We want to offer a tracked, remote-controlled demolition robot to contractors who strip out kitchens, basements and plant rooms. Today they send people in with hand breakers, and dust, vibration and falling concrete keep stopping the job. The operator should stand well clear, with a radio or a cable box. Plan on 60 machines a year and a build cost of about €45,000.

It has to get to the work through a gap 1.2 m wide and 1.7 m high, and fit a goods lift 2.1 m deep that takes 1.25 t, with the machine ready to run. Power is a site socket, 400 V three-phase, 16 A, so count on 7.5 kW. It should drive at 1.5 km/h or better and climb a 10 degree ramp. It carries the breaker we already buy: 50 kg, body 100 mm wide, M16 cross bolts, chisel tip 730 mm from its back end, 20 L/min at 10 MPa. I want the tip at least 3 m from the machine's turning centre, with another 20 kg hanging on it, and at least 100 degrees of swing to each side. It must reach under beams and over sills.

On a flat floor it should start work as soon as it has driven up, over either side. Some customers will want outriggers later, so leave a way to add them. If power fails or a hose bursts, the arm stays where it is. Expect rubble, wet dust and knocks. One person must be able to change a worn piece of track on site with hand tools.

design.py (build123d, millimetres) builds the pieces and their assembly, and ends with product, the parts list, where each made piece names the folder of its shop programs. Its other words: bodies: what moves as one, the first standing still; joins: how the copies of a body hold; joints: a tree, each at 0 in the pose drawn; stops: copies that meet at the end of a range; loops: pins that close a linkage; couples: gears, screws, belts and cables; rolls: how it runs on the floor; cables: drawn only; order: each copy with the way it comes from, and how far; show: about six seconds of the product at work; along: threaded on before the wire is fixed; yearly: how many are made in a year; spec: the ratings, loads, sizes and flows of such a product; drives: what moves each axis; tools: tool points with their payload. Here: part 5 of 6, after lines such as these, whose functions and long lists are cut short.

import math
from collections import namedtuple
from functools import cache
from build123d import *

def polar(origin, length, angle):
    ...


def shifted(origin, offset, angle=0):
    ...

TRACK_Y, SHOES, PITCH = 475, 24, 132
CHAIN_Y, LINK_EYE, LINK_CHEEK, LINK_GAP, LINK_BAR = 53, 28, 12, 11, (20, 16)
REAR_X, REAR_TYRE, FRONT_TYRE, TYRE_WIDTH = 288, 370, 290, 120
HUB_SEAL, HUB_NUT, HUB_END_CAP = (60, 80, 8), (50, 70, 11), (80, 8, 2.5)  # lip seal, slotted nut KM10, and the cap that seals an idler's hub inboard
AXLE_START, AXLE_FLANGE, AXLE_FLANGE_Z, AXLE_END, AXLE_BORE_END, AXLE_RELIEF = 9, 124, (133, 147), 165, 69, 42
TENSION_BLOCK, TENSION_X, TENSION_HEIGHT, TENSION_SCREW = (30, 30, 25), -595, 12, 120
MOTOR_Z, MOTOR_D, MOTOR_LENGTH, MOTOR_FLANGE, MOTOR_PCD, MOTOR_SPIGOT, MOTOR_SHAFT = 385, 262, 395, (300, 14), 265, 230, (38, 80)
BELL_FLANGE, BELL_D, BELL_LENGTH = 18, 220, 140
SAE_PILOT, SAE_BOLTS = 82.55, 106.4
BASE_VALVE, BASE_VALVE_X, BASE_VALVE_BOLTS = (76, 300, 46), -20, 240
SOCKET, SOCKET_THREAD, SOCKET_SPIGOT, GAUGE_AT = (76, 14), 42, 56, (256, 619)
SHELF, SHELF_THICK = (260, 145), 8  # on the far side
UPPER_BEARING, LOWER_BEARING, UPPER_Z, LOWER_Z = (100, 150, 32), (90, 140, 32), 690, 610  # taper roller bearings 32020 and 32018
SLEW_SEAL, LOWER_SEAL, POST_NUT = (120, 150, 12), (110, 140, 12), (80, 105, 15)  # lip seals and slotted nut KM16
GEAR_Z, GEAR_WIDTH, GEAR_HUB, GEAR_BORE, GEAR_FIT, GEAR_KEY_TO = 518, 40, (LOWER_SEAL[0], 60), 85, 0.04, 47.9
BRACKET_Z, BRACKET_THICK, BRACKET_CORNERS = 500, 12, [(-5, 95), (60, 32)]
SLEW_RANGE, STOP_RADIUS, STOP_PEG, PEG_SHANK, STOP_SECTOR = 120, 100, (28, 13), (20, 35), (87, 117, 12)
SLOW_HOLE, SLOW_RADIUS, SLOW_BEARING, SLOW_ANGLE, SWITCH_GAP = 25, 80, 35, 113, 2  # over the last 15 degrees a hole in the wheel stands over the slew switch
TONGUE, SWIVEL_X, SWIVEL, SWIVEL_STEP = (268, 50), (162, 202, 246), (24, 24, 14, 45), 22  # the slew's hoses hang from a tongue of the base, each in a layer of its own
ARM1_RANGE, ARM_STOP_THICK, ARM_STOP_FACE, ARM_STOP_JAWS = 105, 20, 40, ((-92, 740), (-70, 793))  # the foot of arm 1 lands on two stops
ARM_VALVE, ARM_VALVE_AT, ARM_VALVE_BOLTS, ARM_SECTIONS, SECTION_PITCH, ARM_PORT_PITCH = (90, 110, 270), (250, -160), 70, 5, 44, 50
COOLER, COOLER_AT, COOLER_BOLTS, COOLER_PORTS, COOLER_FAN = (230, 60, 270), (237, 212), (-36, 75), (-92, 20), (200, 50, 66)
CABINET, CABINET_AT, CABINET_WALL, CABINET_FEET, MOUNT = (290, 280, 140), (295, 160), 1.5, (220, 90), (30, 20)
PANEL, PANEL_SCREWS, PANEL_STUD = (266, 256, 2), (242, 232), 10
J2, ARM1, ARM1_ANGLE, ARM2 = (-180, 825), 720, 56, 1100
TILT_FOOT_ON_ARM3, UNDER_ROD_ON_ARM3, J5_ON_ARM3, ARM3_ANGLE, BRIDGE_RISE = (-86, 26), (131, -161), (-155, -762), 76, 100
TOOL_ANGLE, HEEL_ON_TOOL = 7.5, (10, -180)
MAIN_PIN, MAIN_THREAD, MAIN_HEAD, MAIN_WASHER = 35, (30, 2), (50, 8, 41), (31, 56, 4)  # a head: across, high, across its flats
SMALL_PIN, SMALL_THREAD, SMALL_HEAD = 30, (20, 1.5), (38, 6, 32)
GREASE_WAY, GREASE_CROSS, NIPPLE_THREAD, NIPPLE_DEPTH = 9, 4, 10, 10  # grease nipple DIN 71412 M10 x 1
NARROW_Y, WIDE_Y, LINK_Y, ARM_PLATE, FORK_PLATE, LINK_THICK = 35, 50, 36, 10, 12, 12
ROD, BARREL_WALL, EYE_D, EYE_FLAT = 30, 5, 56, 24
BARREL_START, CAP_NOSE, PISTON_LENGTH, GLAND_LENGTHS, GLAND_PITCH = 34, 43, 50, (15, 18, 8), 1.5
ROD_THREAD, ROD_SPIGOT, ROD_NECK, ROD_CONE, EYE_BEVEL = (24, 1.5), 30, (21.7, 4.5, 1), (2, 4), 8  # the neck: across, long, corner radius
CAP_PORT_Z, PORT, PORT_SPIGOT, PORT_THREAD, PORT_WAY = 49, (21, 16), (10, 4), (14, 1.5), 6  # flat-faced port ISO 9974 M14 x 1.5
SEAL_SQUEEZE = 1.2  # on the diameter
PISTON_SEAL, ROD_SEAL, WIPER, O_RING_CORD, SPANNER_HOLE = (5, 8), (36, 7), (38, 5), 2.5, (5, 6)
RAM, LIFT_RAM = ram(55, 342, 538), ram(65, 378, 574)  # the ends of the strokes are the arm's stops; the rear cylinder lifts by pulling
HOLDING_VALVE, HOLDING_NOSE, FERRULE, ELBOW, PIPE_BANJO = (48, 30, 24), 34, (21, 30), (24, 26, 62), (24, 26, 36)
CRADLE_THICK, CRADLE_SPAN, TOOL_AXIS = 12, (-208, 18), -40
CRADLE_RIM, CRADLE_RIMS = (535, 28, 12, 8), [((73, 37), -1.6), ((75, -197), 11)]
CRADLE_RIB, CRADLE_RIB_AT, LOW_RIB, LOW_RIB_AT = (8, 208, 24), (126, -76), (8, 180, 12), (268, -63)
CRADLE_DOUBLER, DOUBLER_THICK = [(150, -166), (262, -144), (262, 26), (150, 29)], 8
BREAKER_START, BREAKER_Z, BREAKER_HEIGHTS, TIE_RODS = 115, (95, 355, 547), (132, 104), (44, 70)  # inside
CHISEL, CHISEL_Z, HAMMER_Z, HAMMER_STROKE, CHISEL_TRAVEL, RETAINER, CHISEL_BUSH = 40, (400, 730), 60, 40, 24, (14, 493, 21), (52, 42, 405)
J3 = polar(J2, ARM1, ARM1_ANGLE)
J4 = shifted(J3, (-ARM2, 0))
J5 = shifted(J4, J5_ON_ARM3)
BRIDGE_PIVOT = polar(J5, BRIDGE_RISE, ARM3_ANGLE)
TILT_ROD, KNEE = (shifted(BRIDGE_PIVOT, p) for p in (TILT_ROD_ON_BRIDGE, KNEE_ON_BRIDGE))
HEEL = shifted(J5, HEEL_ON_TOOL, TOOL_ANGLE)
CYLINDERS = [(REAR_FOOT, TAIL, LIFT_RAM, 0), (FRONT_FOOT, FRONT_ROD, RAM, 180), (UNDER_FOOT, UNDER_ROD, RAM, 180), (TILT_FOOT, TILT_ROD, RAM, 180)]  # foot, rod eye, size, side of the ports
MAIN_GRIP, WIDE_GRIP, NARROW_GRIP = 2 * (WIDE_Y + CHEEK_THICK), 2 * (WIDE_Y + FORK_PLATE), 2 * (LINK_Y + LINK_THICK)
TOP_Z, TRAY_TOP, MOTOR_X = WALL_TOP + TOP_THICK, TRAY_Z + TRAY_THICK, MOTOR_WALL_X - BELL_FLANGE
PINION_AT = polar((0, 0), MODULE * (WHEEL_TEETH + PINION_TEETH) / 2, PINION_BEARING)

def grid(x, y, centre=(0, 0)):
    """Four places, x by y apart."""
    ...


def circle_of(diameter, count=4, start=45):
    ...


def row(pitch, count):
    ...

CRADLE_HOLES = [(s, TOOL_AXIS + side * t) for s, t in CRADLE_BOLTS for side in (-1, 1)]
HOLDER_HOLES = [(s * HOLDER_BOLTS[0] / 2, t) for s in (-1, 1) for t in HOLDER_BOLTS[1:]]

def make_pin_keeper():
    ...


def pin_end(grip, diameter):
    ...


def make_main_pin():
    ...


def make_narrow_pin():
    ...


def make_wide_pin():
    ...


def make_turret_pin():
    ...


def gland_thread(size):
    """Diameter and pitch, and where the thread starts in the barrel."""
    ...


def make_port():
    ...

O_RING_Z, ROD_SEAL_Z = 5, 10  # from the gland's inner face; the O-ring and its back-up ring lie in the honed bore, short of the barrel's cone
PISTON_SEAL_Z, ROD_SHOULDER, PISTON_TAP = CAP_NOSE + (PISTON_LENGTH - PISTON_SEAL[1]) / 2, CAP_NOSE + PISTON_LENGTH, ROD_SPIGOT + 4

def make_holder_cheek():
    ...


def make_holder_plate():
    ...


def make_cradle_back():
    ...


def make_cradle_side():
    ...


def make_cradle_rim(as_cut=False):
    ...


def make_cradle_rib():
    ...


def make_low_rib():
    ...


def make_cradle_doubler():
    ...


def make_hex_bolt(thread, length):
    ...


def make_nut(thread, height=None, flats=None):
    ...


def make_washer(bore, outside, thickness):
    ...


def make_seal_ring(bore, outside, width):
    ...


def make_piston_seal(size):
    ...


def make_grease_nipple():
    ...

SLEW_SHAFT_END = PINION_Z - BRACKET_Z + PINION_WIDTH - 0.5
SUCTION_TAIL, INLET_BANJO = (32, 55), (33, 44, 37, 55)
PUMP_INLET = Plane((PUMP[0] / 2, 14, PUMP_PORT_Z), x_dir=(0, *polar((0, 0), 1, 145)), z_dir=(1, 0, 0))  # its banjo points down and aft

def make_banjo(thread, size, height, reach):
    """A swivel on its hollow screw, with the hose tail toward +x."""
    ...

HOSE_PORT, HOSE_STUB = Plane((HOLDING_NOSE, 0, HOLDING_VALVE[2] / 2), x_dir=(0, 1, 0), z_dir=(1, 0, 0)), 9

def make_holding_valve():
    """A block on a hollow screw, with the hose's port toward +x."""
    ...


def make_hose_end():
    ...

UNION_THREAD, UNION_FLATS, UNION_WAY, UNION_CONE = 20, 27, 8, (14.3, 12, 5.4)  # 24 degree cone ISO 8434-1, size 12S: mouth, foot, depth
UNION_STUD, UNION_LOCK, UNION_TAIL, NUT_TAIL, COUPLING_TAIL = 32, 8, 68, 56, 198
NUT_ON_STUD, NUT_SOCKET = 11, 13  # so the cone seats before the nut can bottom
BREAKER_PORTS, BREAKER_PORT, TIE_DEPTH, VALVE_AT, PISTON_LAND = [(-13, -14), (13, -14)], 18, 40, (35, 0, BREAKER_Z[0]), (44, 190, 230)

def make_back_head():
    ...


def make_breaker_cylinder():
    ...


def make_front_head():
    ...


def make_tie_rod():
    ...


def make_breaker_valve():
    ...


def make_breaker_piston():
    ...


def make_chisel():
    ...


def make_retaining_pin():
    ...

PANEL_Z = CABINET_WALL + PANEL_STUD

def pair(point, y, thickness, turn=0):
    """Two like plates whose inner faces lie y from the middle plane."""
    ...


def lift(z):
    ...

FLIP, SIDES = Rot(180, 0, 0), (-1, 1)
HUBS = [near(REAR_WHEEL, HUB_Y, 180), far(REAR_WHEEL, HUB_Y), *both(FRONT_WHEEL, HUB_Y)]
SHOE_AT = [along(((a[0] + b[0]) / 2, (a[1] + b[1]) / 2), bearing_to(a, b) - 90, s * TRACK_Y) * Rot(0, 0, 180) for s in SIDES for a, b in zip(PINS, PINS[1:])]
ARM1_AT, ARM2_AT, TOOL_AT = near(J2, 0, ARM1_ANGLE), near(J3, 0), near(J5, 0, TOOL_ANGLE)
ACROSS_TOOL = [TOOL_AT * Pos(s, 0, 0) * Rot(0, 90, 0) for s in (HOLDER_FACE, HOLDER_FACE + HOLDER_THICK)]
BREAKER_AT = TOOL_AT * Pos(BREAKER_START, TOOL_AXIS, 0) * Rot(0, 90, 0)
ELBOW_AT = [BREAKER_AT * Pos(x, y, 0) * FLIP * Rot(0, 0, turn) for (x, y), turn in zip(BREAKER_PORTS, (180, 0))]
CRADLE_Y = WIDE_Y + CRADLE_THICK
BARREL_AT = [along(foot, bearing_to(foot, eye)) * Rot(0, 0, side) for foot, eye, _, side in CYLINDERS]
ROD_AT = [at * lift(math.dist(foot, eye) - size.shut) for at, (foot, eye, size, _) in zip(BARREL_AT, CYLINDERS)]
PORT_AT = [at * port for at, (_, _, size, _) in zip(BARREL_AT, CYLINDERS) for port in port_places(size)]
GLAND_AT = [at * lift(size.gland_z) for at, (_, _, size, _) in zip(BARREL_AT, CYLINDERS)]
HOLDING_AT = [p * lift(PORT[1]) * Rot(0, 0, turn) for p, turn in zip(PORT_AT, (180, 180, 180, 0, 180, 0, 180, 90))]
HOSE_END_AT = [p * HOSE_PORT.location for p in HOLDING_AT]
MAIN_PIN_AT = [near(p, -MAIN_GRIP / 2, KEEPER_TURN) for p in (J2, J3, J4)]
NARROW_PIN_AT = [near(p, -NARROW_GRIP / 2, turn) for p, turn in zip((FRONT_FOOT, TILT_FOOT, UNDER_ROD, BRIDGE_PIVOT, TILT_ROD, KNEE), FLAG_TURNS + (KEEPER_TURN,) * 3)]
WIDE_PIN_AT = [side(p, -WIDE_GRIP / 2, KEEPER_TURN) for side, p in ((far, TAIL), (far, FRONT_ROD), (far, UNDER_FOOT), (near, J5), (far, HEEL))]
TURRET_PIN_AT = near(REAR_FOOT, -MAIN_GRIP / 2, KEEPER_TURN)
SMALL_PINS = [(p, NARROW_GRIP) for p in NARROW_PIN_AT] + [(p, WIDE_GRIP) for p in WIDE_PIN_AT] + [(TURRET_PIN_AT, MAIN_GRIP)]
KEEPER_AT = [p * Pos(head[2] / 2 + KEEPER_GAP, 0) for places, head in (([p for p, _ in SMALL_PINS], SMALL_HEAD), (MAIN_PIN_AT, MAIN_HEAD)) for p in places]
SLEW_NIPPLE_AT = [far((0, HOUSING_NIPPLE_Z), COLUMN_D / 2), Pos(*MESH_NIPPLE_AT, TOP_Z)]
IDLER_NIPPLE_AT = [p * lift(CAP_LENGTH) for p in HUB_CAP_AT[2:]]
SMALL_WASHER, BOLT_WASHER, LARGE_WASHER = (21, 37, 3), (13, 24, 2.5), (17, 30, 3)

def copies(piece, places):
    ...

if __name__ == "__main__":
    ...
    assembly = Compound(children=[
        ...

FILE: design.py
        *copies(make_piston_seal(RAM), [r * lift(PISTON_SEAL_Z + 0.2) for r in ROD_AT[1:]]),  # Piston seal
        *copies(make_port(), PORT_AT),  # Port
        *copies(make_holding_valve(), HOLDING_AT),  # Holding valve
        *copies(make_hose_end(), HOSE_END_AT),  # Hose end
        *copies(make_seal_ring(ROD - SEAL_SQUEEZE, ROD_SEAL[0], ROD_SEAL[1] - 0.7), [g * lift(ROD_SEAL_Z + 0.7) for g in GLAND_AT]),  # Rod seal
        *copies(make_seal_ring(ROD - SEAL_SQUEEZE, WIPER[0] + 0.8, WIPER[1] + 1), [g * lift(sum(GLAND_LENGTHS) - WIPER[1]) for g in GLAND_AT]),  # Wiper
        *copies(make_main_pin(), MAIN_PIN_AT),  # Main pin
        *copies(make_washer(*MAIN_WASHER), [p * lift(MAIN_GRIP) for p in MAIN_PIN_AT]),  # Main washer
        *copies(make_nut(30, 30), [p * lift(MAIN_GRIP + MAIN_WASHER[2]) for p in MAIN_PIN_AT]),  # Main nut
        *copies(make_narrow_pin(), NARROW_PIN_AT),  # Narrow pin
        *copies(make_wide_pin(), WIDE_PIN_AT),  # Wide pin
        TURRET_PIN_AT * make_turret_pin(),  # Turret pin-1
        *copies(make_washer(*SMALL_WASHER), [p * lift(grip) for p, grip in SMALL_PINS]),  # Pin washer
        *copies(make_nut(20, 20), [p * lift(grip + SMALL_WASHER[2]) for p, grip in SMALL_PINS]),  # Pin nut
        *copies(make_grease_nipple(), [*[p * lift(pin_end(grip, SMALL_PIN)) for p, grip in SMALL_PINS], *[p * lift(pin_end(MAIN_GRIP, MAIN_PIN)) for p in MAIN_PIN_AT], *SLEW_NIPPLE_AT, *IDLER_NIPPLE_AT]),  # Grease nipple
        *copies(make_pin_keeper(), KEEPER_AT),  # Pin keeper
        *copies(make_holder_cheek(), pair(J5, WIDE_Y, FORK_PLATE, TOOL_ANGLE)),  # Holder cheek
        ACROSS_TOOL[0] * make_holder_plate(),  # Holder plate-1
        ACROSS_TOOL[1] * make_cradle_back(),  # Cradle back-1
        *copies(make_hex_bolt(16, 30), [ACROSS_TOOL[1] * Pos(*p, CRADLE_THICK) for p in HOLDER_HOLES]),  # Holder bolt
        *copies(make_cradle_side(), pair(J5, WIDE_Y, CRADLE_THICK, TOOL_ANGLE)),  # Cradle side
        *copies(make_cradle_rim(), [TOOL_AT * Pos(*p, -s * CRADLE_Y) * Rot(0, 0, turn) * Rot(-s * 90, 0, 0) for s in SIDES for p, turn in CRADLE_RIMS]),  # Cradle rim
        *copies(make_cradle_rib(), pair(shifted(J5, CRADLE_RIB_AT, TOOL_ANGLE), CRADLE_Y, CRADLE_RIB[2], TOOL_ANGLE)),  # Cradle rib
        *copies(make_low_rib(), pair(shifted(J5, LOW_RIB_AT, TOOL_ANGLE), CRADLE_Y, LOW_RIB[2], TOOL_ANGLE)),  # Low rib
        *copies(make_cradle_doubler(), pair(J5, CRADLE_Y, DOUBLER_THICK, TOOL_ANGLE)),  # Cradle doubler
        *copies(make_hex_bolt(16, 160), [TOOL_AT * Pos(*p, -CRADLE_Y - DOUBLER_THICK) * FLIP for p in CRADLE_HOLES[:4]]),  # Cradle bolt
        *copies(make_hex_bolt(16, 150), [TOOL_AT * Pos(*p, -CRADLE_Y) * FLIP for p in CRADLE_HOLES[4:]]),  # Nose bolt
        *copies(make_washer(*LARGE_WASHER), [TOOL_AT * Pos(*p, CRADLE_Y) for p in CRADLE_HOLES[4:]]),  # Nose washer
        *copies(make_nut(16, 16), [TOOL_AT * Pos(*p, CRADLE_Y + (DOUBLER_THICK if k < 4 else LARGE_WASHER[2])) for k, p in enumerate(CRADLE_HOLES)]),  # Cradle nut
        BREAKER_AT * make_back_head(),  # Back head-1
        BREAKER_AT * make_breaker_cylinder(),  # Breaker cylinder-1
        BREAKER_AT * make_front_head(),  # Front head-1
        *copies(make_tie_rod(), [BREAKER_AT * Pos(*p) for p in grid(*reversed(TIE_RODS))]),  # Tie rod
        BREAKER_AT * Pos(*VALVE_AT) * make_breaker_valve(),  # Breaker valve-1
        BREAKER_AT * make_breaker_piston(),  # Breaker piston-1
        *copies(make_washer(CHISEL, *CHISEL_BUSH[:2]), [BREAKER_AT * lift(z) for z in (CHISEL_BUSH[2], BREAKER_Z[2] - CHISEL_BUSH[1])]),  # Chisel bush
        BREAKER_AT * Pos(0, RETAINER[2], RETAINER[1]) * Rot(0, 90, 0) * make_retaining_pin(),  # Retaining pin-1
        BREAKER_AT * make_chisel(),  # Chisel-1
        *copies(make_banjo(BREAKER_PORT, *ELBOW), ELBOW_AT),  # Breaker elbow
    ])


# The product
def each(piece, *numbers):
    return [f"{piece}-{n}" for n in numbers]


def run(piece, first, last=None):
    """Copies first to last, or the first so many."""
    return each(piece, *(range(first, last + 1) if last else range(1, first + 1)))


def one(*pieces):
    return [f"{piece}-1" for piece in pieces]


def made(piece, material, finish, **more):
    return {piece: {"folder": piece.lower().replace(" ", "_"), "material": material, "finish": finish, **more}}


def batch(pieces, material, finish):
    return {name: entry for piece in pieces for name, entry in made(piece, material, finish).items()}


def unit(name, grams, finish, material="steel", threads=None):
    return {"bought": name, "grams": grams, "finish": finish, "material": material, **({"threads": threads} if threads else {})}


def thread(size, start, end, male=False, at=(0, 0)):
    return {"male": male, "d": size[0], "pitch": size[1], "from": [*at, start], "to": [*at, end]}


def stub(diameter, pitch, depth):
    return [thread((diameter, pitch), 0, -depth, True)]


def lock_nut(size, grams, finish):
    return unit(f"all-metal lock nut DIN 980 M{size[0]}x{size[1]}", grams, finish, threads=[thread(size, 0, size[0])])


def ram_pieces(size, barrel_name, gland_name, piston_name, rod_name, rod_steel):
    screw, thread_z = gland_thread(size)
    return {**made(barrel_name, S355, BLACK, threads=[thread(screw, size.end, thread_z)]), **made(gland_name, "ductile iron", BLACK, threads=[thread(screw, thread_z + 4, size.end - 3, True)]),
            **made(piston_name, "ductile iron", "steel", threads=[thread(ROD_THREAD, ROD_SHOULDER, ROD_SHOULDER - PISTON_TAP)]),
            **made(rod_name, rod_steel, "chrome", threads=[thread(ROD_THREAD, ROD_SHOULDER - ROD_SPIGOT, ROD_SHOULDER - ROD_NECK[1], True)])}


S355, S235 = "structural steel S355", "mild steel S235"
YELLOW, BLACK, RUST, DARK, RUBBER = "#f0bd3c paint", "#1d1f22 paint", "#6b4238 paint", "#45403e paint", "black rubber"
M8, M10, M12 = (8, 1.25), (10, 1.5), (12, 1.75)
MOTOR = "three-phase motor 132M B5 7.5 kW 400 V 1450 rpm"
PUMP_UNIT = "hydraulic gear pump 16 cm3 SAE A 21 MPa"
TRAVEL = "orbital hydraulic motor 400 cm3 with spring-applied brake and counterbalance valve"
SLEW = "orbital hydraulic motor 400 cm3 SAE A with taper roller bearings, spring-applied brake and cross-port relief valves 8 MPa"
BREAKER = "hydraulic breaker: percussion cylinder with 40 mm chisel, 20 L/min at 10 MPa"
FAIRLEAD = "four-roller hose guide, opening 70 x 22"
ENCLOSURE = "steel enclosure 290 x 280 x 140 IP66 with lift-off door and earth stud"
# Screws and bolts are grade 8.8. Those without a lock nut, and the pistons and glands, are set with locking compound, which also seals the threads in the tank
STANDARD = {"Front bolt": "ISO4017 M10x30", "Top plate screw": "ISO4762 M10x35", "Cover screw": "ISO7380 M6x10", "Pump screw": "ISO4762 M10x25", "Motor bolt": "ISO4017 M12x65", "Motor nut": "ISO4032 M12", "Valve bolt": "ISO4017 M10x25",
            "Leg pad bolt": "ISO4017 M16x20", "Leg pad washer": "ISO7089 M16", "Tank bolt": "ISO4017 M12x25", "Filter screw": "ISO4762 M8x16", "Frame bolt": "ISO4017 M16x110", "Tension screw": f"ISO4017 M12x{TENSION_SCREW}",
            "Hatch bolt": "ISO4017 M8x12", "Dowel": "ISO2338 8x24", "Guide bolt": "ISO4017 M8x12", "Grip bolt": "ISO4017 M12x35", "Grip nut": "ISO4032 M12", "Lid bolt": "ISO4017 M6x16", "Weight bolt": "ISO4017 M16x40", "Plate bolt": "ISO4017 M6x40",
            "Tension nut": "ISO4032 M12", "Travel motor bolt": "ISO4762 M12x50", "Idler bolt": "ISO4017 M12x40", "Idler washer": "ISO7089 M12", "Wheel bolt": "ISO4017 M12x20",
            "Housing screw": "ISO4762 M12x30", "Pinion bolt": "ISO4017 M8x20", "Slew motor bolt": "ISO4017 M12x45", "Hood bolt": "ISO4017 M8x16", "Tray bolt": "ISO4017 M8x25",
            "Antenna nut": "ISO4035 M10x1", "Panel screw": "ISO4762 M6x10", "Earth screw": "ISO4762 M6x10", "Earth nut": "ISO4032 M6", "Rail screw": "ISO4762 M4x8", "Rail nut": "ISO4032 M4", "Standoff": "STANDOFF M3x12", "Board screw": "ISO4762 M3x8", "Clamp screw": "ISO4762 M6x35",
            "Sensor screw": "ISO4762 M6x25", "Pin washer": "ISO7089 M20", "Holder bolt": "ISO4017 M16x30", "Cradle bolt": "ISO4017 M16x160", "Nose bolt": "ISO4017 M16x150", "Nose washer": "ISO7089 M16", "Gland O-ring": "ORING 50x2.5", "Lift O-ring": "ORING 60x2.5"}
SCREW_FINISH = {"Wheel bolt": YELLOW, "Hood bolt": YELLOW, "Front bolt": BLACK, "Pin washer": YELLOW, "Plate bolt": YELLOW, "Cover screw": "zinc steel"}
PIECES = {
    **batch(["Tub", "Side bar", "Motor wall", "Rear wall", "Corner bar", "Slew bracket", "Front wall", "Leg cheek", "Top plate", "Stop sector", "Frame spacer", "Track plate", "Idler plate", "Tension block", "Hub housing", "Port", "Cylinder cap", "Lift cap", "Eye", "Coupler bar"], S355, BLACK),
    **batch(["Cover tab", "Leg roof", "Side cover", "Tank near", "Tank far", "Tank front", "Tank floor", "Tank top", "Tank socket", "Leg pad", "Ledge", "Grip eye", "Cable hook",
             "Floor hatch", "Cable roof", "Coaming", "Tank lid", "Shelf", "Hose anchor", "Counterweight"], S235, BLACK),
    **batch(["Track beam", "Beam end", "Beam pad", "Rear rim", "Front rim", "Rear disc", "Front disc", "Slew housing", "King post", "Turret base", "Column skirt", "Turret cheek", "Tray", "Arm one side", "Arm one web", "Main boss", "Pin flag", "Arm two tube",
             "Arm two side", "Arm two fork", "Collar", "Fork collar", "Inner ring", "Guard pad", "Union plate", "Arm three tube", "Head plate", "Arm tip", "Beam collar", "Arm stop", "Pin keeper", "Arm three strap"], S355, YELLOW),
    **batch(["Deck lid", "Hood near", "Hood far", "Hood back", "Hood front near", "Hood front far", "Slot wall near", "Slot wall far", "Hood lug", "Holster", "Holster end", "Hub cap", "Idler cap", "Disc lip", "Clamp plate"], S235, YELLOW),
    **batch(["Holder cheek", "Holder plate", "Cradle back", "Cradle side", "Cradle rim", "Cradle rib", "Low rib"], S355, RUST),
    **made("Bridge link", "alloy steel 42CrMo4", DARK), **made("Cradle doubler", S355, DARK),
    **batch(["Main pin", "Narrow pin", "Wide pin", "Turret pin"], "alloy steel 42CrMo4", YELLOW),
    **batch(["Main bush", "Small bush"], "phosphor bronze", "bronze"),
    **made("Louvre plate", "steel DC01", BLACK), **made("Axle", "alloy steel 42CrMo4", YELLOW), **made("Track pad", "rubber NR", "#4d4a47 rubber"),
    **batch(["Slew wheel", "Stop peg"], "alloy steel 42CrMo4", "blackened steel"), **made("Slew pinion", "case-hardening steel 16MnCr5", "blackened steel"),
    **made("Mounting panel", "galvanised steel DX51D", "zinc steel"), **made("Driver board", "FR4", "green plastic"), **made("Pad core", S355, "steel"), **made("Setting ring", S355, "steel"), **made("Lid gasket", "rubber NBR", RUBBER),
    **ram_pieces(RAM, "Barrel", "Gland", "Piston", "Rod", S355), **ram_pieces(LIFT_RAM, "Lift barrel", "Lift gland", "Lift piston", "Lift rod", "alloy steel 42CrMo4"),
    **{name: {"bought": size, **({"finish": SCREW_FINISH[name]} if name in SCREW_FINISH else {})} for name, size in STANDARD.items()},
    "Motor stator": unit(MOTOR, 50000, "#5c7285 paint", "cast iron"),
    "Motor rotor": unit(MOTOR, 18000, "steel"),
    "Bell housing": unit("bell housing PK300 for SAE A", 3200, "aluminium", "aluminium", [thread(M10, BELL_LENGTH, BELL_LENGTH - 18, at=p) for p in circle_of(SAE_BOLTS, 2, 0)]),
    "Jaw coupling": unit("jaw coupling size 38, bores 38 and 19", 1900, "blackened steel"),
    "Pump": unit(PUMP_UNIT, 4200, "aluminium", "aluminium", [{"male": False, "d": INLET_BANJO[0], "pitch": 2, "from": list(PUMP_INLET.origin), "to": list(PUMP_INLET.offset(-12).origin)}]),
    "Pump shaft": unit(PUMP_UNIT, 500, "steel"), "Inlet banjo": unit("banjo fitting M33x2 with sealing rings, for a suction hose", 430, "zinc steel", threads=stub(INLET_BANJO[0], 2, 9)),
    "Base valve": unit("proportional valve block 24 V, 4 open-centre sections with carry-over port, relief 19 MPa, wired to one plug", 10000, "blackened steel", threads=[thread(M10, 0, 20, at=(0, y)) for y in row(BASE_VALVE_BOLTS, 2)]),
    "Arm valve": unit("proportional valve block 24 V, 5 open-centre sections with load checks, port reliefs and spools that vent both ports in neutral, wired to one plug", 21000, "blackened steel",
                      threads=[*[thread(M10, 0, 20, at=(0, y)) for y in row(ARM_VALVE_BOLTS, 2)], {"male": False, "d": 14, "pitch": 1.5, "from": [ARM_VALVE[0] / 2, 0, 24], "to": [ARM_VALVE[0] / 2 - 12, 0, 24]}]),
    "Oil cooler": unit("oil cooler 4 kW with bypass valve and fan 24 V 36 W", 6500, "aluminium", "aluminium", [thread(M8, 0, 16, at=(x, 0)) for x in COOLER_BOLTS]),
    "Return filter": unit("tank-top return filter 25 um with filling cap, breather and clogging switch", 1000, BLACK, "aluminium"),
    "Suction strainer": unit("suction strainer DN25 M42x2 with angled shut-off cock", 1100, "zinc steel", threads=stub(SOCKET_THREAD, 2, 14)),
    "Hose guide": unit(FAIRLEAD, 900, BLACK), "Level roller": unit(FAIRLEAD, 150, "black plastic", "PA6"), "Side roller": unit(FAIRLEAD, 100, "black plastic", "PA6"),
    "Swivel elbow": unit("ball-bearing swivel elbow M18x1.5 35 MPa with sealing ring and hose end", 150, DARK, threads=stub(BREAKER_PORT, 1.5, HOSE_STUB)),
    "Stem extension": unit("port extension M18x1.5 with sealing ring", 50, DARK, threads=[*stub(BREAKER_PORT, 1.5, HOSE_STUB), thread((BREAKER_PORT, 1.5), SWIVEL_STEP, SWIVEL_STEP - HOSE_STUB - 2)]),
    "Pipe banjo": unit("banjo fitting M18x1.5 with sealing rings, for a pipe of 15", 120, "zinc steel", threads=stub(BREAKER_PORT, 1.5, 9)),
    "Grip thimble": unit("wire cable grip with solid thimble for M12", 30, "zinc steel"),
    "Sight glass": unit("oil sight glass M42x2 with seal", 150, BLACK, "aluminium", stub(SOCKET_THREAD, 2, 14)),
    "Oil switch": unit("oil level and temperature switch 24 V M20x1.5", 200, "brass", "brass", stub(20, 1.5, 8)),
    "Pressure sensor": unit("pressure sensor 25 MPa 4-20 mA M14x1.5", 90, "stainless steel", threads=stub(*PORT_THREAD, 10)),
    "Inclination sensor": unit("inclination sensor 24 V IP67, one axis, open-collector PWM output", 90, "black plastic", "PA6"),
    "Plug": unit("hexagon plug M14x1.5 with seal", 27, BLACK, threads=stub(*PORT_THREAD, 6)),
    "Leg coupling": unit("quick coupling DN6 on a parking stud M14x1.5", 70, RUST, threads=stub(*PORT_THREAD, 6)),
    "Mains inlet": unit("five-pole connector 400 V 25 A IP67, inlet and plug", 260, "aluminium", "aluminium", stub(24, 1.5, 18)),
    "Control inlet": unit("five-pole connector 24 V IP67 M16x1.5, inlet and plug", 50, "black plastic", "PA6", stub(16, 1.5, 12)),
    "Slew switch": unit("inductive proximity switch 24 V M12x1, range 4 mm", 35, "brass", "brass", stub(12, 1, GEAR_Z - SWITCH_GAP - BRACKET_Z)),
    "Hub bearing cone": unit("taper roller bearing 32010", 240, "steel"), "Hub bearing cup": unit("taper roller bearing 32010", 130, "steel"),
    "Upper slew cone": unit("taper roller bearing 32020", 1250, "steel"), "Upper slew cup": unit("taper roller bearing 32020", 650, "steel"),
    "Lower slew cone": unit("taper roller bearing 32018", 1150, "steel"), "Lower slew cup": unit("taper roller bearing 32018", 600, "steel"),
    "Hub seal": unit("lip seal 60x80x8", 25, RUBBER, "rubber NBR"), "Slew seal": unit("lip seal 120x150x12", 90, RUBBER, "rubber NBR"), "Lower slew seal": unit("lip seal 110x140x12", 85, RUBBER, "rubber NBR"),
    "Hub end cap": unit("rubber-covered sealing end cap 80x8", 45, RUBBER, "rubber NBR"),
    "Axle nut": unit("self-locking slotted nut KM10 M50x1.5", 140, "steel", threads=[thread((HUB_NUT[0], 1.5), 0, HUB_NUT[2])]),
    "Post nut": unit("self-locking slotted nut KM16 M80x2", 400, "steel", threads=[thread((POST_NUT[0], 2), 0, POST_NUT[2])]),
    "Post key": unit("parallel key DIN 6885 22x14x56", 124, "steel", "alloy steel 42CrMo4"),
    "Travel motor": unit(TRAVEL, 12300, BLACK, "cast iron"), "Travel shaft": unit(TRAVEL, 1250, "steel"),
    "Slew motor": unit(SLEW, 11500, BLACK, "cast iron"),
    "Slew shaft": unit(SLEW, 1350, "steel", threads=[thread(M8, SLEW_SHAFT_END, SLEW_SHAFT_END - 20)]),
    "Thrust washer": unit("shim ring DIN 988 30x42x0.5", 2.6, "steel"), "Pinion washer": unit("shaft end washer 9x40x4", 37, "zinc steel"),
    "Rear tyre": unit("solid rubber tyre 370x120, for bonding to a rim of 286", 5800, RUBBER, "rubber NR"), "Front tyre": unit("solid rubber tyre 290x120, for bonding to a rim of 230", 3200, RUBBER, "rubber NR"),
    "Chain link": unit(f"forged fork link for conveyor chain, pitch {PITCH}", 450, RUST, threads=[{"male": False, "d": 12, "pitch": 1.75, "from": [-PITCH / 2, LINK_GAP / 2, 0], "to": [-PITCH / 2, LINK_GAP / 2 + LINK_CHEEK, 0]}]),
    "Chain bolt": unit("chain bolt M12x35 with plain shank and locking patch", 46, RUST, threads=[thread(M12, -LINK_CHEEK - LINK_GAP, -2 * LINK_CHEEK - LINK_GAP, True)]),
    "Main nut": lock_nut(MAIN_THREAD, 255, YELLOW), "Pin nut": lock_nut(SMALL_THREAD, 70, YELLOW), "Cradle nut": lock_nut((16, 2), 36, "zinc steel"), "Mount nut": lock_nut(M8, 5, "zinc steel"),
    "Main washer": unit("washer ISO 7089 31x56x4", 50, YELLOW),
    "Grommet": unit("push-in grommet for a hole of 36", 8, RUBBER, "rubber NBR"), "Small grommet": unit("push-in grommet for a hole of 20", 2.5, RUBBER, "rubber NBR"),
    "Post grommet": unit("push-in grommet for a hole of 50 that grips a cable of 15", 45, RUBBER, "rubber NBR"), "Post liner": unit("push-in grommet for a hole of 50", 12, RUBBER, "rubber NBR"),
    "Disc plug": unit("push-in blanking plug for a hole of 40", 16, "light grey rubber", "rubber EPDM"),
    "Grease nipple": unit("grease nipple DIN 71412 M10x1", 8, "zinc steel", threads=stub(NIPPLE_THREAD, 1, 6)),
    "Rod seal": unit("rod seal 30x36x6.3", 4, RUBBER, "rubber NBR"), "Wiper": unit("wiper seal 30x38x6", 4, RUBBER, "rubber NBR"),
    "Piston seal": unit("piston seal 55x45x7.6", 8, RUBBER, "rubber NBR"), "Lift piston seal": unit("piston seal 65x55x7.6", 10, RUBBER, "rubber NBR"),
    "Back-up ring": {**unit("back-up ring 51x55x1.4, scarf-cut", 1, "white plastic", "PTFE"), "flexible": True},
    "Lift back-up ring": {**unit("back-up ring 61x65x1.4, scarf-cut", 1.2, "white plastic", "PTFE"), "flexible": True},
    "Holding valve": unit("counterbalance valve, leak-free, on a hollow screw M14x1.5 with sealing rings, pilot ratio 4, 25 L/min, adjustable to 35 MPa", 260, BLACK,
                          threads=[*stub(*PORT_THREAD, HOSE_STUB), {"male": False, "d": PORT_THREAD[0], "pitch": PORT_THREAD[1], "from": list(HOSE_PORT.origin), "to": list(HOSE_PORT.offset(-HOSE_STUB - 1).origin)}]),
    "Hose end": unit("crimped swivel hose end M14x1.5 with sealing ring", 90, "zinc steel", threads=stub(*PORT_THREAD, HOSE_STUB)),
    **{name: unit("banjo fitting M18x1.5 with sealing rings", 170, DARK, threads=stub(BREAKER_PORT, 1.5, 9)) for name in ("Breaker elbow", "Anchor banjo")},
    "Bulkhead union": unit("bulkhead hose fitting ISO 8434-1 12S M20x1.5", 220, "zinc steel", threads=[thread((UNION_THREAD, 1.5), 0, UNION_STUD, True)]),
    "Union lock nut": unit("bulkhead lock nut ISO 8434-1 M20x1.5", 20, "zinc steel", threads=[thread((UNION_THREAD, 1.5), 0, UNION_LOCK)]),
    "Hose nut": unit("hose end 12S with union nut M20x1.5, sealing cone and O-ring", 140, RUST, threads=[thread((UNION_THREAD, 1.5), 0, NUT_SOCKET)]),
    "Quick coupling": unit("flat-face quick coupling ISO 16028 size 12 with hose end, union nut M20x1.5, sealing cone and O-ring", 750, "zinc steel", threads=[thread((UNION_THREAD, 1.5), 0, NUT_SOCKET)]),
    "Hose clamp": unit("split hose clamp with one bolt, for hoses to 19 mm", 25, "#7d7f84 plastic", "PP"),  # its two halves are drawn as one
    "Back head": unit(BREAKER, 7600, RUST, threads=[thread((BREAKER_PORT, 1.5), 0, 12, at=p) for p in BREAKER_PORTS]), "Breaker cylinder": unit(BREAKER, 22000, RUST), "Front head": unit(BREAKER, 11500, RUST),
    "Tie rod": unit(BREAKER, 360, "steel"), "Breaker valve": unit(BREAKER, 135, "steel"), "Breaker piston": unit(BREAKER, 3400, "steel"), "Chisel bush": unit(BREAKER, 280, "steel"),
    "Retaining pin": unit(BREAKER, 120, "steel"), "Chisel": unit(BREAKER, 2750, RUST),

    "Cabinet": unit(ENCLOSURE, 2850, "light grey paint", threads=[thread((6, 1), PANEL_Z, CABINET_WALL, at=p) for p in grid(*PANEL_SCREWS)]),
    "Cabinet door": unit(ENCLOSURE, 1200, "light grey paint"),
    "Cable gland": unit("cable gland M25x1.5", 25, "light grey plastic", "PA6", stub(25, 1.5, 9)),  # those that several leads share have an insert with a hole for each; all are drawn with one bore
    "Gland nut": unit("lock nut M25x1.5 for a cable gland", 2, "light grey plastic", "PA6", [thread((25, 1.5), 0, 5)]),
    "Small cable gland": unit("cable gland M12x1.5", 5, "light grey plastic", "PA6", stub(12, 1.5, 9)),
    "Small gland nut": unit("lock nut M12x1.5 for a cable gland", 1, "light grey plastic", "PA6", [thread((12, 1.5), 0, 5)]),
    "Rubber mount": unit("rubber mount 30x20 with two studs M8", 45, RUBBER, "rubber NR", [*stub(*M8, SHELF_THICK), thread(M8, MOUNT[1], MOUNT[1] + 12, True)]),
    "Earth lug": unit("angled ring lug M6 for an earth wire of 2.5 mm2", 3, "zinc steel", "copper"), "Earth washer": unit("toothed lock washer DIN 6797 6.4", 0.4, "zinc steel"),
    "Rail": unit("top-hat rail EN 60715 35x7.5", 85, "zinc steel"),
    "Motor breaker": unit("motor circuit breaker 400 V 13-18 A", 260, "light grey plastic", "PA6"), "Fuse holder": unit("fuse holder 2-pole with fuses 10x38, 400 V 2 A", 120, "light grey plastic", "PA6"),
    "Phase monitor": unit("phase monitor relay 400 V", 80, "light grey plastic", "PA6"), "Contactor": unit("contactor 400 V 18 A with mirror contact, coil 24 V", 330, "dark grey plastic", "PA6"),
    "Power supply": unit("power supply 400 V to 24 V 10 A", 800, "aluminium", "aluminium"), "Radio receiver": unit("radio receiver 24 V with cable port, start contact and two-channel stop relay", 130, "dark grey plastic", "PA6"),
    "Safety relay": unit("safety relay 24 V, two channels, with cross-fault detection and feedback loop, contacts 6 A", 170, "yellow plastic", "PA6"),
    "Switch handle": unit("lockable door-coupled rotary handle 22 mm with shaft", 110, "red plastic", "PA6", stub(22, 1.5, 14)),
    "Handle nut": unit("lock nut M22x1.5 for a panel switch", 2, "black plastic", "PA6", [thread((22, 1.5), 0, 5)]),
    "Antenna": unit("stub antenna 433 MHz M10x1", 25, "black plastic", "PA6", stub(10, 1, 10)),
    "Stop button": unit("emergency stop button 22 mm", 45, "red plastic", "PA6", stub(22, 1.5, 14)),
    "Stop guard": unit("protective collar for a stop button 22 mm", 15, "yellow plastic", "PA6"),
    "Stop contacts": unit("contact block 2 NC 24 V 6 A with collar nut", 35, "black plastic", "PA6", [thread((22, 1.5), 0, -12)]),
}

# Weldments: MAG fillet welds. The hood is one of them; with the arm swung forward, four bolts free it
TUB = one("Tub", "Motor wall", "Rear wall", "Slew bracket") + run("Corner bar", 2) + run("Side bar", 2) + one("Cable roof") + run("Cover tab", 4)
TURRET = one("Turret base", "King post", "Column skirt", "Tray") + run("Turret cheek", 2) + each("Inner ring", 11, 12) + run("Hood lug", 2) + run("Arm stop", 2)
HOOD = one("Hood back", "Hood near", "Hood far", "Hood front near", "Hood front far", "Slot wall near", "Slot wall far", "Holster", "Holster end")
ARM_ONE = run("Arm one side", 2) + run("Arm one web", 2) + run("Main boss", 2) + run("Pin flag", 2)
ARM_TWO = one("Arm two tube", "Guard pad") + each("Beam end", 5) + run("Arm two side", 2) + run("Arm two fork", 2) + run("Collar", 2) + run("Fork collar", 2) + run("Inner ring", 6) + run("Union plate", 2)
ARM_THREE = one("Arm three tube", "Arm tip", "Arm three strap") + run("Head plate", 2) + each("Main boss", 3) + run("Pin flag", 3, 6)
HOLDER = one("Holder plate") + run("Holder cheek", 2) + run("Inner ring", 7, 10)
CRADLE = one("Cradle back") + run("Cradle side", 2) + run("Cradle rim", 4) + run("Cradle rib", 2) + run("Low rib", 2) + run("Cradle doubler", 2)
BREAKER_BODY = one("Back head", "Breaker cylinder", "Front head", "Breaker valve", "Retaining pin") + run("Tie rod", 4) + run("Chisel bush", 2)
RamCopies = namedtuple("RamCopies", "cap barrel gland o_ring back_up rod piston seal")
RAM_COPIES = [RamCopies(*one("Lift cap", "Lift barrel", "Lift gland", "Lift O-ring", "Lift back-up ring", "Lift rod", "Lift piston", "Lift piston seal")),
              *[RamCopies(*[f"{p}-{n}" for p in ("Cylinder cap", "Barrel", "Gland", "Gland O-ring", "Back-up ring", "Rod", "Piston", "Piston seal")]) for n in (1, 2, 3)]]
WHEELS = [("left rear wheel", "Rear", 1), ("right rear wheel", "Rear", 2), ("left front wheel", "Front", 1), ("right front wheel", "Front", 2)]
HUB_CAPS = run("Hub cap", 2) + run("Idler cap", 2)
RAMS = ["rear", "front", "under", "tilt"]
SWITCHGEAR = one("Motor breaker", "Contactor", "Phase monitor", "Fuse holder", "Power supply", "Safety relay", "Radio receiver")
PIN_NAMES = run("Narrow pin", 6) + run("Wide pin", 5) + one("Turret pin") + run("Main pin", 3)
KEEPER_SEATS = each("Pin flag", 2, 4, 6) + ["Bridge link-2"] * 3 + ["Arm two side-1"] * 3 + each("Holder cheek", 2, 1) + ["Turret cheek-2"] * 2 + ["Collar-2", "Fork collar-2"]


def joined(how, first, *others):
    return [[first, other, how] for other in others]


def pin_set(*numbers):
    """Pins with their keepers, washers, nuts and nipples, by the nipple's number."""
    small = len(SMALL_PINS)
    return [name for n in numbers for name in (f"Pin keeper-{n}", PIN_NAMES[n - 1], *((f"Pin washer-{n}", f"Pin nut-{n}") if n <= small else (f"Main washer-{n - small}", f"Main nut-{n - small}")), f"Grease nipple-{n}")]


JOINS = [
    *joined("weld", "Tub-1", *TUB[1:9]), *joined("weld", "Top plate-1", "Stop sector-1", *run("Coaming", 2)), ["Motor wall-1", "Dowel-1", "press"], ["Rear wall-1", "Dowel-2", "press"],
    *joined("press", "Slew wheel-1", "Stop peg-1", "King post-1"), *[[seat, f"Pin keeper-{n}", "weld"] for n, seat in enumerate(KEEPER_SEATS, 1)],
    *joined("press", "Motor wall-1", *run("Grommet", 2)), ["Tray-1", "Grommet-3", "press"], *joined("press", "Tub-1", *each("Grommet", 4, 5)), *joined("press", "Front wall-1", *run("Small grommet", 2)),
    *joined("weld", "Rear wall-1", "Slew bracket-1", *each("Cover tab", 1, 4)), *joined("weld", "Motor wall-1", *each("Cover tab", 2, 3)),
    *joined("weld", "Front wall-1", *run("Leg cheek", 4)), *joined("weld", "Leg roof-1", *each("Leg cheek", 1, 3)), *joined("weld", "Leg roof-2", *each("Leg cheek", 2, 4)),
    *[j for n, half in enumerate(one("Tank near", "Tank far"), 1) for j in joined("weld", half, *one("Tank floor", "Tank front", "Tank top"), f"Hose anchor-{n}")],
    *joined("weld", "Tank near-1", *one("Tank far", "Tank socket", "Grip eye", "Leg pad", "Ledge")), ["Tank far-1", "Shelf-1", "weld"],
    *joined("weld", "Tank top-1", "Tank front-1", "Cable hook-1"), *joined("weld", "Tank floor-1", "Tank front-1", "Tank socket-2"),
    *[j for n in (1, 2) for j in (
        *joined("weld", f"Track beam-{n}", f"Track plate-{n}", f"Idler plate-{n}", f"Beam collar-{n}", *each("Beam end", n, n + 2), *each("Beam pad", n, n + 2)),
        *joined("weld", f"Idler plate-{n}", f"Tension block-{n}", f"Beam end-{n}"), [f"Track plate-{n}", f"Beam end-{n + 2}", "weld"],
        [f"Rear disc-{n}", f"Disc lip-{n}", "weld"], [f"Rear disc-{n}", f"Disc plug-{n}", "press"], [f"Hub housing-{n + 2}", f"Hub end cap-{n}", "press"])],
    *[j for _, end, n in WHEELS for j in ([f"{end} rim-{n}", f"{end} disc-{n}", "weld"], [f"{end} rim-{n}", f"{end} tyre-{n}", "glue"])],
    *[j for n in range(1, 5) for j in (*joined("press", f"Hub housing-{n}", *each("Hub bearing cup", 2 * n - 1, 2 * n), f"Hub seal-{n}"), *joined("press", f"Axle-{n}", *each("Hub bearing cone", 2 * n - 1, 2 * n), HUB_CAPS[n - 1]))],
    *[j for n in range(1, 2 * SHOES + 1) for links in [each("Chain link", 2 * n - 1, 2 * n)] for j in joined("weld", f"Pad core-{n}", *links) + joined("overmould", f"Track pad-{n}", f"Pad core-{n}", *links)],
    *joined("press", "Slew housing-1", *one("Upper slew cup", "Lower slew cup", "Slew seal", "Lower slew seal")), *joined("press", "King post-1", *one("Upper slew cone", "Post grommet", "Post liner")),
    *joined("weld", "Turret base-1", "King post-1", "Column skirt-1", *run("Turret cheek", 2), *run("Arm stop", 2)), *joined("weld", "Tray-1", *run("Turret cheek", 2), *run("Hood lug", 2)),
    *[j for side in ("near", "far") for j in (*joined("weld", f"Hood {side}-1", "Hood back-1", f"Hood front {side}-1", f"Slot wall {side}-1"), [f"Slot wall {side}-1", f"Hood front {side}-1", "weld"])],
    ["Hood far-1", "Slot wall near-1", "weld"], *joined("weld", "Holster-1", "Holster end-1", "Hood front near-1"),
    *[j for n in (1, 2) for j in (
        *joined("weld", f"Turret cheek-{n}", f"Inner ring-{10 + n}", f"Arm stop-{n}"),
        *joined("weld", f"Arm one side-{n}", *run("Arm one web", 2), *run("Main boss", 2), f"Pin flag-{n}"),
        *joined("weld", f"Arm two side-{n}", "Arm two tube-1", f"Collar-{n}", *each("Inner ring", n, n + 2, n + 4)),
        *joined("weld", f"Arm two fork-{n}", "Arm two tube-1", f"Fork collar-{n}"), ["Arm two tube-1", f"Union plate-{n}", "weld"],
        *joined("weld", f"Head plate-{n}", "Arm three tube-1", "Main boss-3", *each("Pin flag", n + 2, n + 4)),
        *joined("weld", f"Holder cheek-{n}", "Holder plate-1", *each("Inner ring", n + 6, n + 8)),
        *joined("weld", f"Cradle side-{n}", "Cradle back-1", *each("Cradle rim", 2 * n - 1, 2 * n), f"Cradle rib-{n}", f"Low rib-{n}", f"Cradle doubler-{n}"))],
    *joined("weld", "Main boss-2", *run("Arm one web", 2)), *joined("weld", "Beam end-5", "Arm two tube-1", *run("Arm two fork", 2)),
    ["Arm two tube-1", "Guard pad-1", "weld"], *joined("weld", "Arm three tube-1", *one("Arm tip", "Arm three strap")), *joined("weld", "Coupler bar-1", *each("Eye", 9, 10)),
    *[j for n in range(1, 4) for j in joined("press", f"Main boss-{n}", *each("Main bush", 2 * n - 1, 2 * n))],
    *[[f"Eye-{n}", f"Small bush-{n}", "press"] for n in range(1, 11)], *joined("press", "Arm tip-1", *each("Small bush", 11, 12)),
    *[j for n, r in enumerate(RAM_COPIES, 1) for j in (*joined("weld", r.cap, f"Eye-{n}", r.barrel), *joined("weld", r.barrel, *each("Port", 2 * n - 1, 2 * n)), [r.rod, f"Eye-{n + 4}", "weld"], [r.gland, f"Wiper-{n}", "press"])],
    *joined("press", "Mounting panel-1", *run("Standoff", 6)), *joined("snap", "Rail-1", *SWITCHGEAR),
]


def earth_stud(number):
    return [f"{name}-{number}" for name in ("Earth washer", "Earth lug", "Earth screw")]


BODIES = {
    "chassis": one("Tub"),  # the shoes hinge on their bolts and run round the wheels; here they stand still with the chassis
    **{name: [f"Axle-{k}", f"Axle nut-{k}", HUB_CAPS[k - 1], f"{end} rim-{n}", f"{end} disc-{n}", f"{end} tyre-{n}", *each("Hub bearing cone", 2 * k - 1, 2 * k), *run("Wheel bolt", 4 * k - 3, 4 * k),
              *([f"Travel shaft-{k}", f"Disc lip-{k}", f"Disc plug-{k}"] if k < 3 else [f"Grease nipple-{15 + k}"])] for k, (name, end, n) in enumerate(WHEELS, 1)},
    "pump drive": one("Motor rotor", "Jaw coupling", "Pump shaft"),
    "slew pinion": one("Slew shaft", "Slew pinion", "Pinion washer", "Pinion bolt"),
    "turret": TURRET + HOOD + pin_set(12, 13) + run("Post key", 2) + each("Grommet", 3) + run("Hood bolt", 4) + each("Valve bolt", 3, 4) + run("Tray bolt", 2) + run("Weight bolt", 4)
    + run("Stem extension", 3) + run("Swivel elbow", 3) + run("Pipe banjo", 3)
    + one("Upper slew cone", "Lower slew cone", "Setting ring", "Stop peg", "Slew wheel", "Post nut", "Post grommet", "Post liner", "Counterweight", "Arm valve", "Pressure sensor", "Oil cooler"),
    "arm 1": ARM_ONE + run("Main bush", 4) + pin_set(1) + run("Hose clamp", 5) + run("Clamp screw", 3) + one("Clamp plate") + run("Plate bolt", 2) + each("Inclination sensor", 2) + each("Sensor screw", 3, 4),
    "arm 2": ARM_TWO + pin_set(7, 8, 9, 14, 15) + run("Hose clamp", 6, 11) + run("Clamp screw", 4, 9) + run("Bulkhead union", 4) + run("Union lock nut", 4) + run("Hose nut", 2) + run("Quick coupling", 2),
    "arm 3": ARM_THREE + each("Main bush", 5, 6) + each("Small bush", 11, 12) + pin_set(2, 3),
    "bridge": run("Bridge link", 2) + run("Thrust washer", 2) + pin_set(4, 5, 6),
    "coupler": one("Coupler bar") + each("Eye", 9, 10) + each("Small bush", 9, 10),
    "tool": HOLDER + CRADLE + BREAKER_BODY + pin_set(10, 11) + run("Holder bolt", 4) + run("Cradle bolt", 4) + run("Nose bolt", 4) + run("Nose washer", 4) + run("Cradle nut", 8) + run("Breaker elbow", 2),
    "breaker piston": one("Breaker piston"),
    "chisel": one("Chisel"),
    **{f"{name} barrel": [r.cap, r.barrel, r.gland, r.o_ring, r.back_up, *[f"{p}-{n}" for p in ("Eye", "Small bush", "Rod seal", "Wiper")], *[c for p in ("Port", "Holding valve", "Hose end") for c in each(p, 2 * n - 1, 2 * n)]]
       for n, (name, r) in enumerate(zip(RAMS, RAM_COPIES), 1)},
    **{f"{name} rod": [r.rod, r.piston, r.seal, f"Eye-{n + 4}", f"Small bush-{n + 4}"] for n, (name, r) in enumerate(zip(RAMS, RAM_COPIES), 1)},
}

UP, DOWN, NEAR, FAR, AFT, FORE = [0, 0, 1], [0, 0, -1], [0, -1, 0], [0, 1, 0], [1, 0, 0], [-1, 0, 0]
OUTWARD, INWARD = (NEAR, FAR), (FAR, NEAR)


def spot(point, y=0):
    return [point[0], y, point[1]]


def way(angle):
    return spot(polar((0, 0), 1, angle))


def point_on(place, x=0, y=0, z=0):
    return list((place * Pos(x, y, z)).position)


def axis_of(place, x=0, y=0, z=1):
    return list(Vector(point_on(place, x, y, z)) - place.position)


def hinge(name, on, point, axis=FAR, **more):
    return {"name": name, "type": "hinge", "on": on, "moves": name, "at": spot(point), "axis": axis, **more}


TOOL_WAY = way(TOOL_ANGLE)
JOINTS = [
    *[{**hinge(name, "chassis", (0, 0), NEAR), "at": point_on(hub, z=AXLE_FLANGE_Z[1] - TYRE_WIDTH / 2)} for (name, _, _), hub in zip(WHEELS, HUBS)],
    {**hinge("pump drive", "chassis", (MOTOR_X, MOTOR_Z), AFT)},
    {**hinge("slew", "chassis", (0, UPPER_Z), UP, range=[-SLEW_RANGE, SLEW_RANGE]), "moves": "turret"},
    {**hinge("slew pinion", "chassis", (0, 0), UP), "at": [*PINION_AT, GEAR_Z]},
    # Each range ends with its cylinder's stroke, but arm 1 lands forward on its stops, however far arm 2 is open. The rear cylinder hangs on arm 2, so the rear end of arm 1 shifts as arm 2 opens; it is given with arm 2 level
    # As on all such machines, the arm can reach its own chassis; the operator keeps it clear
    hinge("arm 1", "turret", J2, NEAR, range=[0, ARM1_RANGE]),
    hinge("arm 2", "arm 1", J3, range=[-3, 83], after={"arm 1": 40}),
    hinge("arm 3", "arm 2", J4, range=[-8, 106], after={"arm 1": 40, "arm 2": 40}),
    {**hinge("tilt", "arm 3", J5, range=[0, 150], after={"arm 3": 30}), "moves": "tool"},
    hinge("bridge", "arm 3", BRIDGE_PIVOT), hinge("coupler", "bridge", KNEE),
    *[hinge(f"{name} barrel", on, c[0]) for name, on, c in zip(RAMS, ("turret", "arm 1", "arm 2", "arm 3"), CYLINDERS)],
    *[{"name": f"{name} rod", "type": "slide", "on": f"{name} barrel", "moves": f"{name} rod", "at": point_on(at), "axis": axis_of(at), "range": [size.shut + out - math.dist(foot, eye) for out in (0, size.stroke)]}
      for name, at, (foot, eye, size, _) in zip(RAMS, GLAND_AT, CYLINDERS)],
    # The breaker's own valve, which is drawn at rest, throws the piston to and fro, and the work pushes the chisel back against it
    {"name": "blow", "type": "slide", "on": "tool", "moves": "breaker piston", "at": point_on(BREAKER_AT, z=PISTON_LAND[1]), "axis": TOOL_WAY, "range": [-HAMMER_STROKE, 0]},
    {"name": "chisel", "type": "slide", "on": "tool", "moves": "chisel", "at": point_on(BREAKER_AT, z=RETAINER[1]), "axis": TOOL_WAY, "range": [0, CHISEL_TRAVEL], "holds_by": "load"},
]
LOOPS = [*[{"between": [f"{name} rod", to], "at": spot(c[1]), "axis": FAR} for name, to, c in zip(RAMS, ("arm 2", "arm 2", "arm 3", "bridge"), CYLINDERS)], {"between": ["coupler", "tool"], "at": spot(HEEL), "axis": FAR}]

# The pump displaces 23.2 L/min through the open centres of the base valve and, by its carry-over port, of the arm valve, so its pressure is the load's: about 1 MPa idle, 6 in travel, 12 with the breaker (5 kW at the shaft)
# and 16 lifting at full reach (under 7 kW). Only a stall opens the relief valve, at 19 MPa and 109% of the motor. The breaker's section is relieved at 10 MPa. Both returns pass the cooler, which sheds the 3 kW of steady work.
# The rear cylinder pulls 50 kN and the others 32 kN; the front and the under one push 45 kN, and the rear and the tilt one, relieved at 14 MPa, 46 and 33 kN. Rated is the lesser force on the shortest lever, peak the greater on the longest.
# An orbital motor of 400 cm3 gives 760 N m at 14 MPa; the slew's, at 8 MPa, gives 420 N m before its gears, whose hardened flanks then bear 1050 MPa. The slew creeps, at a quarter of its speed, over the last 15 degrees.
# The travel and slew motors have spring-applied brakes. A cylinder's brake is the counterbalance valve on each of its ports, whose seat shuts the oil in, without power or hoses, until the other port is fed.
# These are set as the reliefs are, but to 21 MPa on the rod side of the rear cylinder: 1.3 times the 16 MPa that it holds at full reach.
DRIVES = [
    *[{"joint": name, "by": [f"Travel motor-{n}", f"Travel shaft-{n}"], "rated": 760, "peak": 860, "speed": 156, "brake": True} for name, _, n in WHEELS[:2]],
    {"joint": "pump drive", "by": one("Motor stator", "Motor rotor"), "rated": 49, "peak": 110, "speed": 8700},
    {"joint": "slew", "by": one("Slew motor", "Slew shaft"), "rated": 1500, "peak": 1550, "speed": 34, "brake": True},
    {"joint": "arm 1", "by": one("Lift barrel", "Lift piston"), "rated": 5400, "peak": 11700, "speed": 20, "brake": True, "with": "arm 2"},
    {"joint": "arm 2", "by": ["Barrel-1", "Piston-1"], "rated": 5200, "peak": 11200, "speed": 20, "brake": True},
    {"joint": "arm 3", "by": ["Barrel-2", "Piston-2"], "rated": 2500, "peak": 9300, "speed": 30, "brake": True},
    {"joint": "tilt", "by": ["Barrel-3", "Piston-3"], "rated": 2300, "peak": 5300, "speed": 45, "brake": True},
    {"joint": "blow", "by": one("Breaker cylinder", "Breaker piston"), "rated": 2200, "peak": 2600, "speed": 6000},
]


# Order of assembly. A weldment is welded, bored and painted before anything else goes on it; here its pieces stand among the other steps
def scaled(direction, length):
    return [length * c for c in direction]


def put(names, direction=None, travel=400):
    return {"put": [names] if isinstance(names, str) else names, **({"from": direction, "travel": travel} if direction else {})}


def thread_in(names, *moves):
    """Several straight moves (direction, length), from the place outward."""
    return {**put(names), "path": [scaled(*move) for move in moves]}


def aside(name, *steps):
    return {"group": name, "steps": list(steps)}


def fitted(name, direction, travel, *steps):
    """A group that is built aside and then put on."""
    return [aside(name, *steps), put(f"@{name}", direction, travel)]


def each_side(near_names, far_names, travel=400):
    return [put(near_names, NEAR, travel), put(far_names, FAR, travel)]


def in_pairs(names, travel=400):
    """Copies that are numbered near, far, near, far."""
    return each_side(names[::2], names[1::2], travel)


def pin_way(number, z):
    return axis_of([*[place for place, _ in SMALL_PINS], *MAIN_PIN_AT][number - 1], z=z)


def keepers(*numbers):
    return [put(f"Pin keeper-{n}", pin_way(n, -1)) for n in numbers]


def pinned(*numbers):
    return [put(name, pin_way(n, 1 if k else -1)) for n in numbers for k, name in enumerate(pin_set(n)[1:])]


def hub_steps(k, out, inward):
    bearings = [[f"Hub bearing cup-{n}", f"Hub bearing cone-{n}"] for n in (2 * k - 1, 2 * k)]
    return fitted(f"hub {k}", out, 300, put(f"Hub housing-{k}"), put(bearings[1], out), put(f"Hub seal-{k}", out), put(f"Axle-{k}", out), put(bearings[0], inward), put(f"Axle nut-{k}", inward), put(HUB_CAPS[k - 1], out),
                  *[put(f"Hub end cap-{k - 2}", inward), put(f"Grease nipple-{15 + k}", out)] * (k > 2))


def wheel_steps(k, out, inward):
    _, end, n = WHEELS[k - 1]
    return [*fitted(f"wheel {k}", out, 300, put(f"{end} rim-{n}"), put(f"{end} disc-{n}", out), *[put(f"Disc lip-{k}", out)] * (k < 3), put(f"{end} tyre-{n}", inward)), put(run("Wheel bolt", 4 * k - 3, 4 * k) + [f"Disc plug-{k}"] * (k < 3), out)]


def track_steps(n):
    out, inward, shoes, bolts = OUTWARD[n - 1], INWARD[n - 1], range(SHOES * (n - 1) + 1, SHOES * n + 1), (4 * n - 3, 4 * n)
    return [put(each("Frame spacer", n, n + 2), out), *fitted(
        f"track {n}", out, 500, put(f"Track beam-{n}"), put(f"Beam end-{n}", FORE), put(f"Beam end-{n + 2}", AFT), put(each("Beam pad", n, n + 2), inward),
        put([f"Track plate-{n}", f"Idler plate-{n}", f"Beam collar-{n}"], out), put(f"Tension block-{n}", out),
        *hub_steps(n, out, inward), put([f"Travel motor-{n}", f"Travel shaft-{n}"], inward), put(run("Travel motor bolt", *bolts), inward),
        *hub_steps(n + 2, out, inward), put(run("Idler washer", *bolts), inward), put(run("Idler bolt", *bolts), inward),
        aside(f"tensioner {n}", put(f"Tension screw-{n}"), put(f"Tension nut-{n}", FORE)), thread_in(f"@tensioner {n}", (AFT, 100), (out, 200)),
        *wheel_steps(n, out, inward), *wheel_steps(n + 2, out, inward),
        *[step for k in shoes for step in fitted(f"shoe {k}", axis_of(SHOE_AT[k - 1]), 200, put(f"Pad core-{k}"), put(each("Chain link", 2 * k - 1, 2 * k), axis_of(SHOE_AT[k - 1])), put(f"Track pad-{k}", axis_of(SHOE_AT[k - 1])))],
        *[put([f"Chain bolt-{2 * k - j}" for k in shoes], axis_of(SHOE_AT[0], 0, 1 - 2 * j, 0)) for j in (0, 1)]),
        thread_in(run("Frame bolt", 8 * n - 7, 8 * n), (inward, 120 if n == 1 else 250), (UP, 500))]


def hose_end(n, out):
    return thread_in(f"Hose end-{n}", (axis_of(HOSE_END_AT[n - 1]), 12), (out, 200))


def cylinder(n):
    r, out, back, ports = RAM_COPIES[n - 1], axis_of(BARREL_AT[n - 1]), axis_of(BARREL_AT[n - 1], z=-1), axis_of(PORT_AT[2 * n - 1])
    return aside(
        f"cylinder {n}", put(r.barrel), put(r.cap, back), put(f"Eye-{n}", back), put(each("Port", 2 * n - 1, 2 * n), ports), put(f"Small bush-{n}", NEAR),
        *fitted(f"rod {n}", out, 600, put(r.rod), put(f"Eye-{n + 4}", out), put(f"Small bush-{n + 4}", NEAR),
                *fitted(f"gland {n}", back, 600, put(r.gland), put(r.back_up, back), put([r.o_ring, f"Rod seal-{n}"], back), put(f"Wiper-{n}", out)),
                *fitted(f"piston {n}", back, 200, put(r.piston), put(r.seal, back))),
        put(each("Holding valve", 2 * n - 1, 2 * n), ports), hose_end(2 * n - 1, ports))


ARM3_DOWN = way(ARM3_ANGLE + 180)
CHASSIS_STEPS = [
    put("Tub-1"), put(TUB[1:3] + run("Corner bar", 2), UP), put(one("Slew bracket") + run("Cover tab", 4) + run("Dowel", 2), UP), *in_pairs(run("Side bar", 2)), put("Cable roof-1", FAR), put(each("Grommet", 4, 5), FAR),
    *[thread_in(name, (FORE, 30), (UP, 300)) for name in earth_stud(1)], thread_in(run("Grommet", 2), (AFT, 30), (UP, 400)),
    *in_pairs(run("Louvre plate", 2)), *each_side(run("Cover screw", 7, 10), run("Cover screw", 11, 14)), put("Inclination sensor-1", FAR), put(run("Sensor screw", 2), FAR),
    *track_steps(1), *track_steps(2),
    thread_in(one("Slew motor", "Slew shaft"), (DOWN, 60), (NEAR, 180), (UP, 500)), put(run("Slew motor bolt", 2), UP),
    thread_in("Motor nut-5", (DOWN, 19), (FORE, 60), (UP, 400)), thread_in("Motor nut-6", (DOWN, 19), (NEAR, 90), (UP, 400)), thread_in("Slew switch-1", (DOWN, 20), (NEAR, 60), (UP, 400)),
    *[put(name, UP) for name in one("Slew pinion", "Pinion washer", "Pinion bolt")],
    thread_in("Base valve-1", (FORE, 42), (UP, 500)), put(run("Valve bolt", 2), DOWN, 100),
    *fitted("power unit", FORE, 1100, put(one("Motor stator", "Motor rotor")), put("Jaw coupling-1", AFT), put("Bell housing-1", AFT), put(one("Pump", "Pump shaft"), AFT), put(run("Pump screw", 2), AFT), put("Inlet banjo-1", FAR)),
    *[step for numbers, out in (((2, 3), NEAR), ((1, 4), FAR)) for step in (thread_in(each("Motor bolt", *numbers), (AFT, 68), (out, 40), (UP, 400)), thread_in(each("Motor nut", *numbers), (FORE, 14), (out, 60), (UP, 400)))],
    put(run("Floor hatch", 2), DOWN, 100), put(run("Hatch bolt", 8), DOWN, 100),
    *fitted("front", FORE, 400, put("Front wall-1"), put(run("Leg cheek", 4), FORE), put(run("Leg roof", 2), UP), put(run("Small grommet", 2), FORE)),
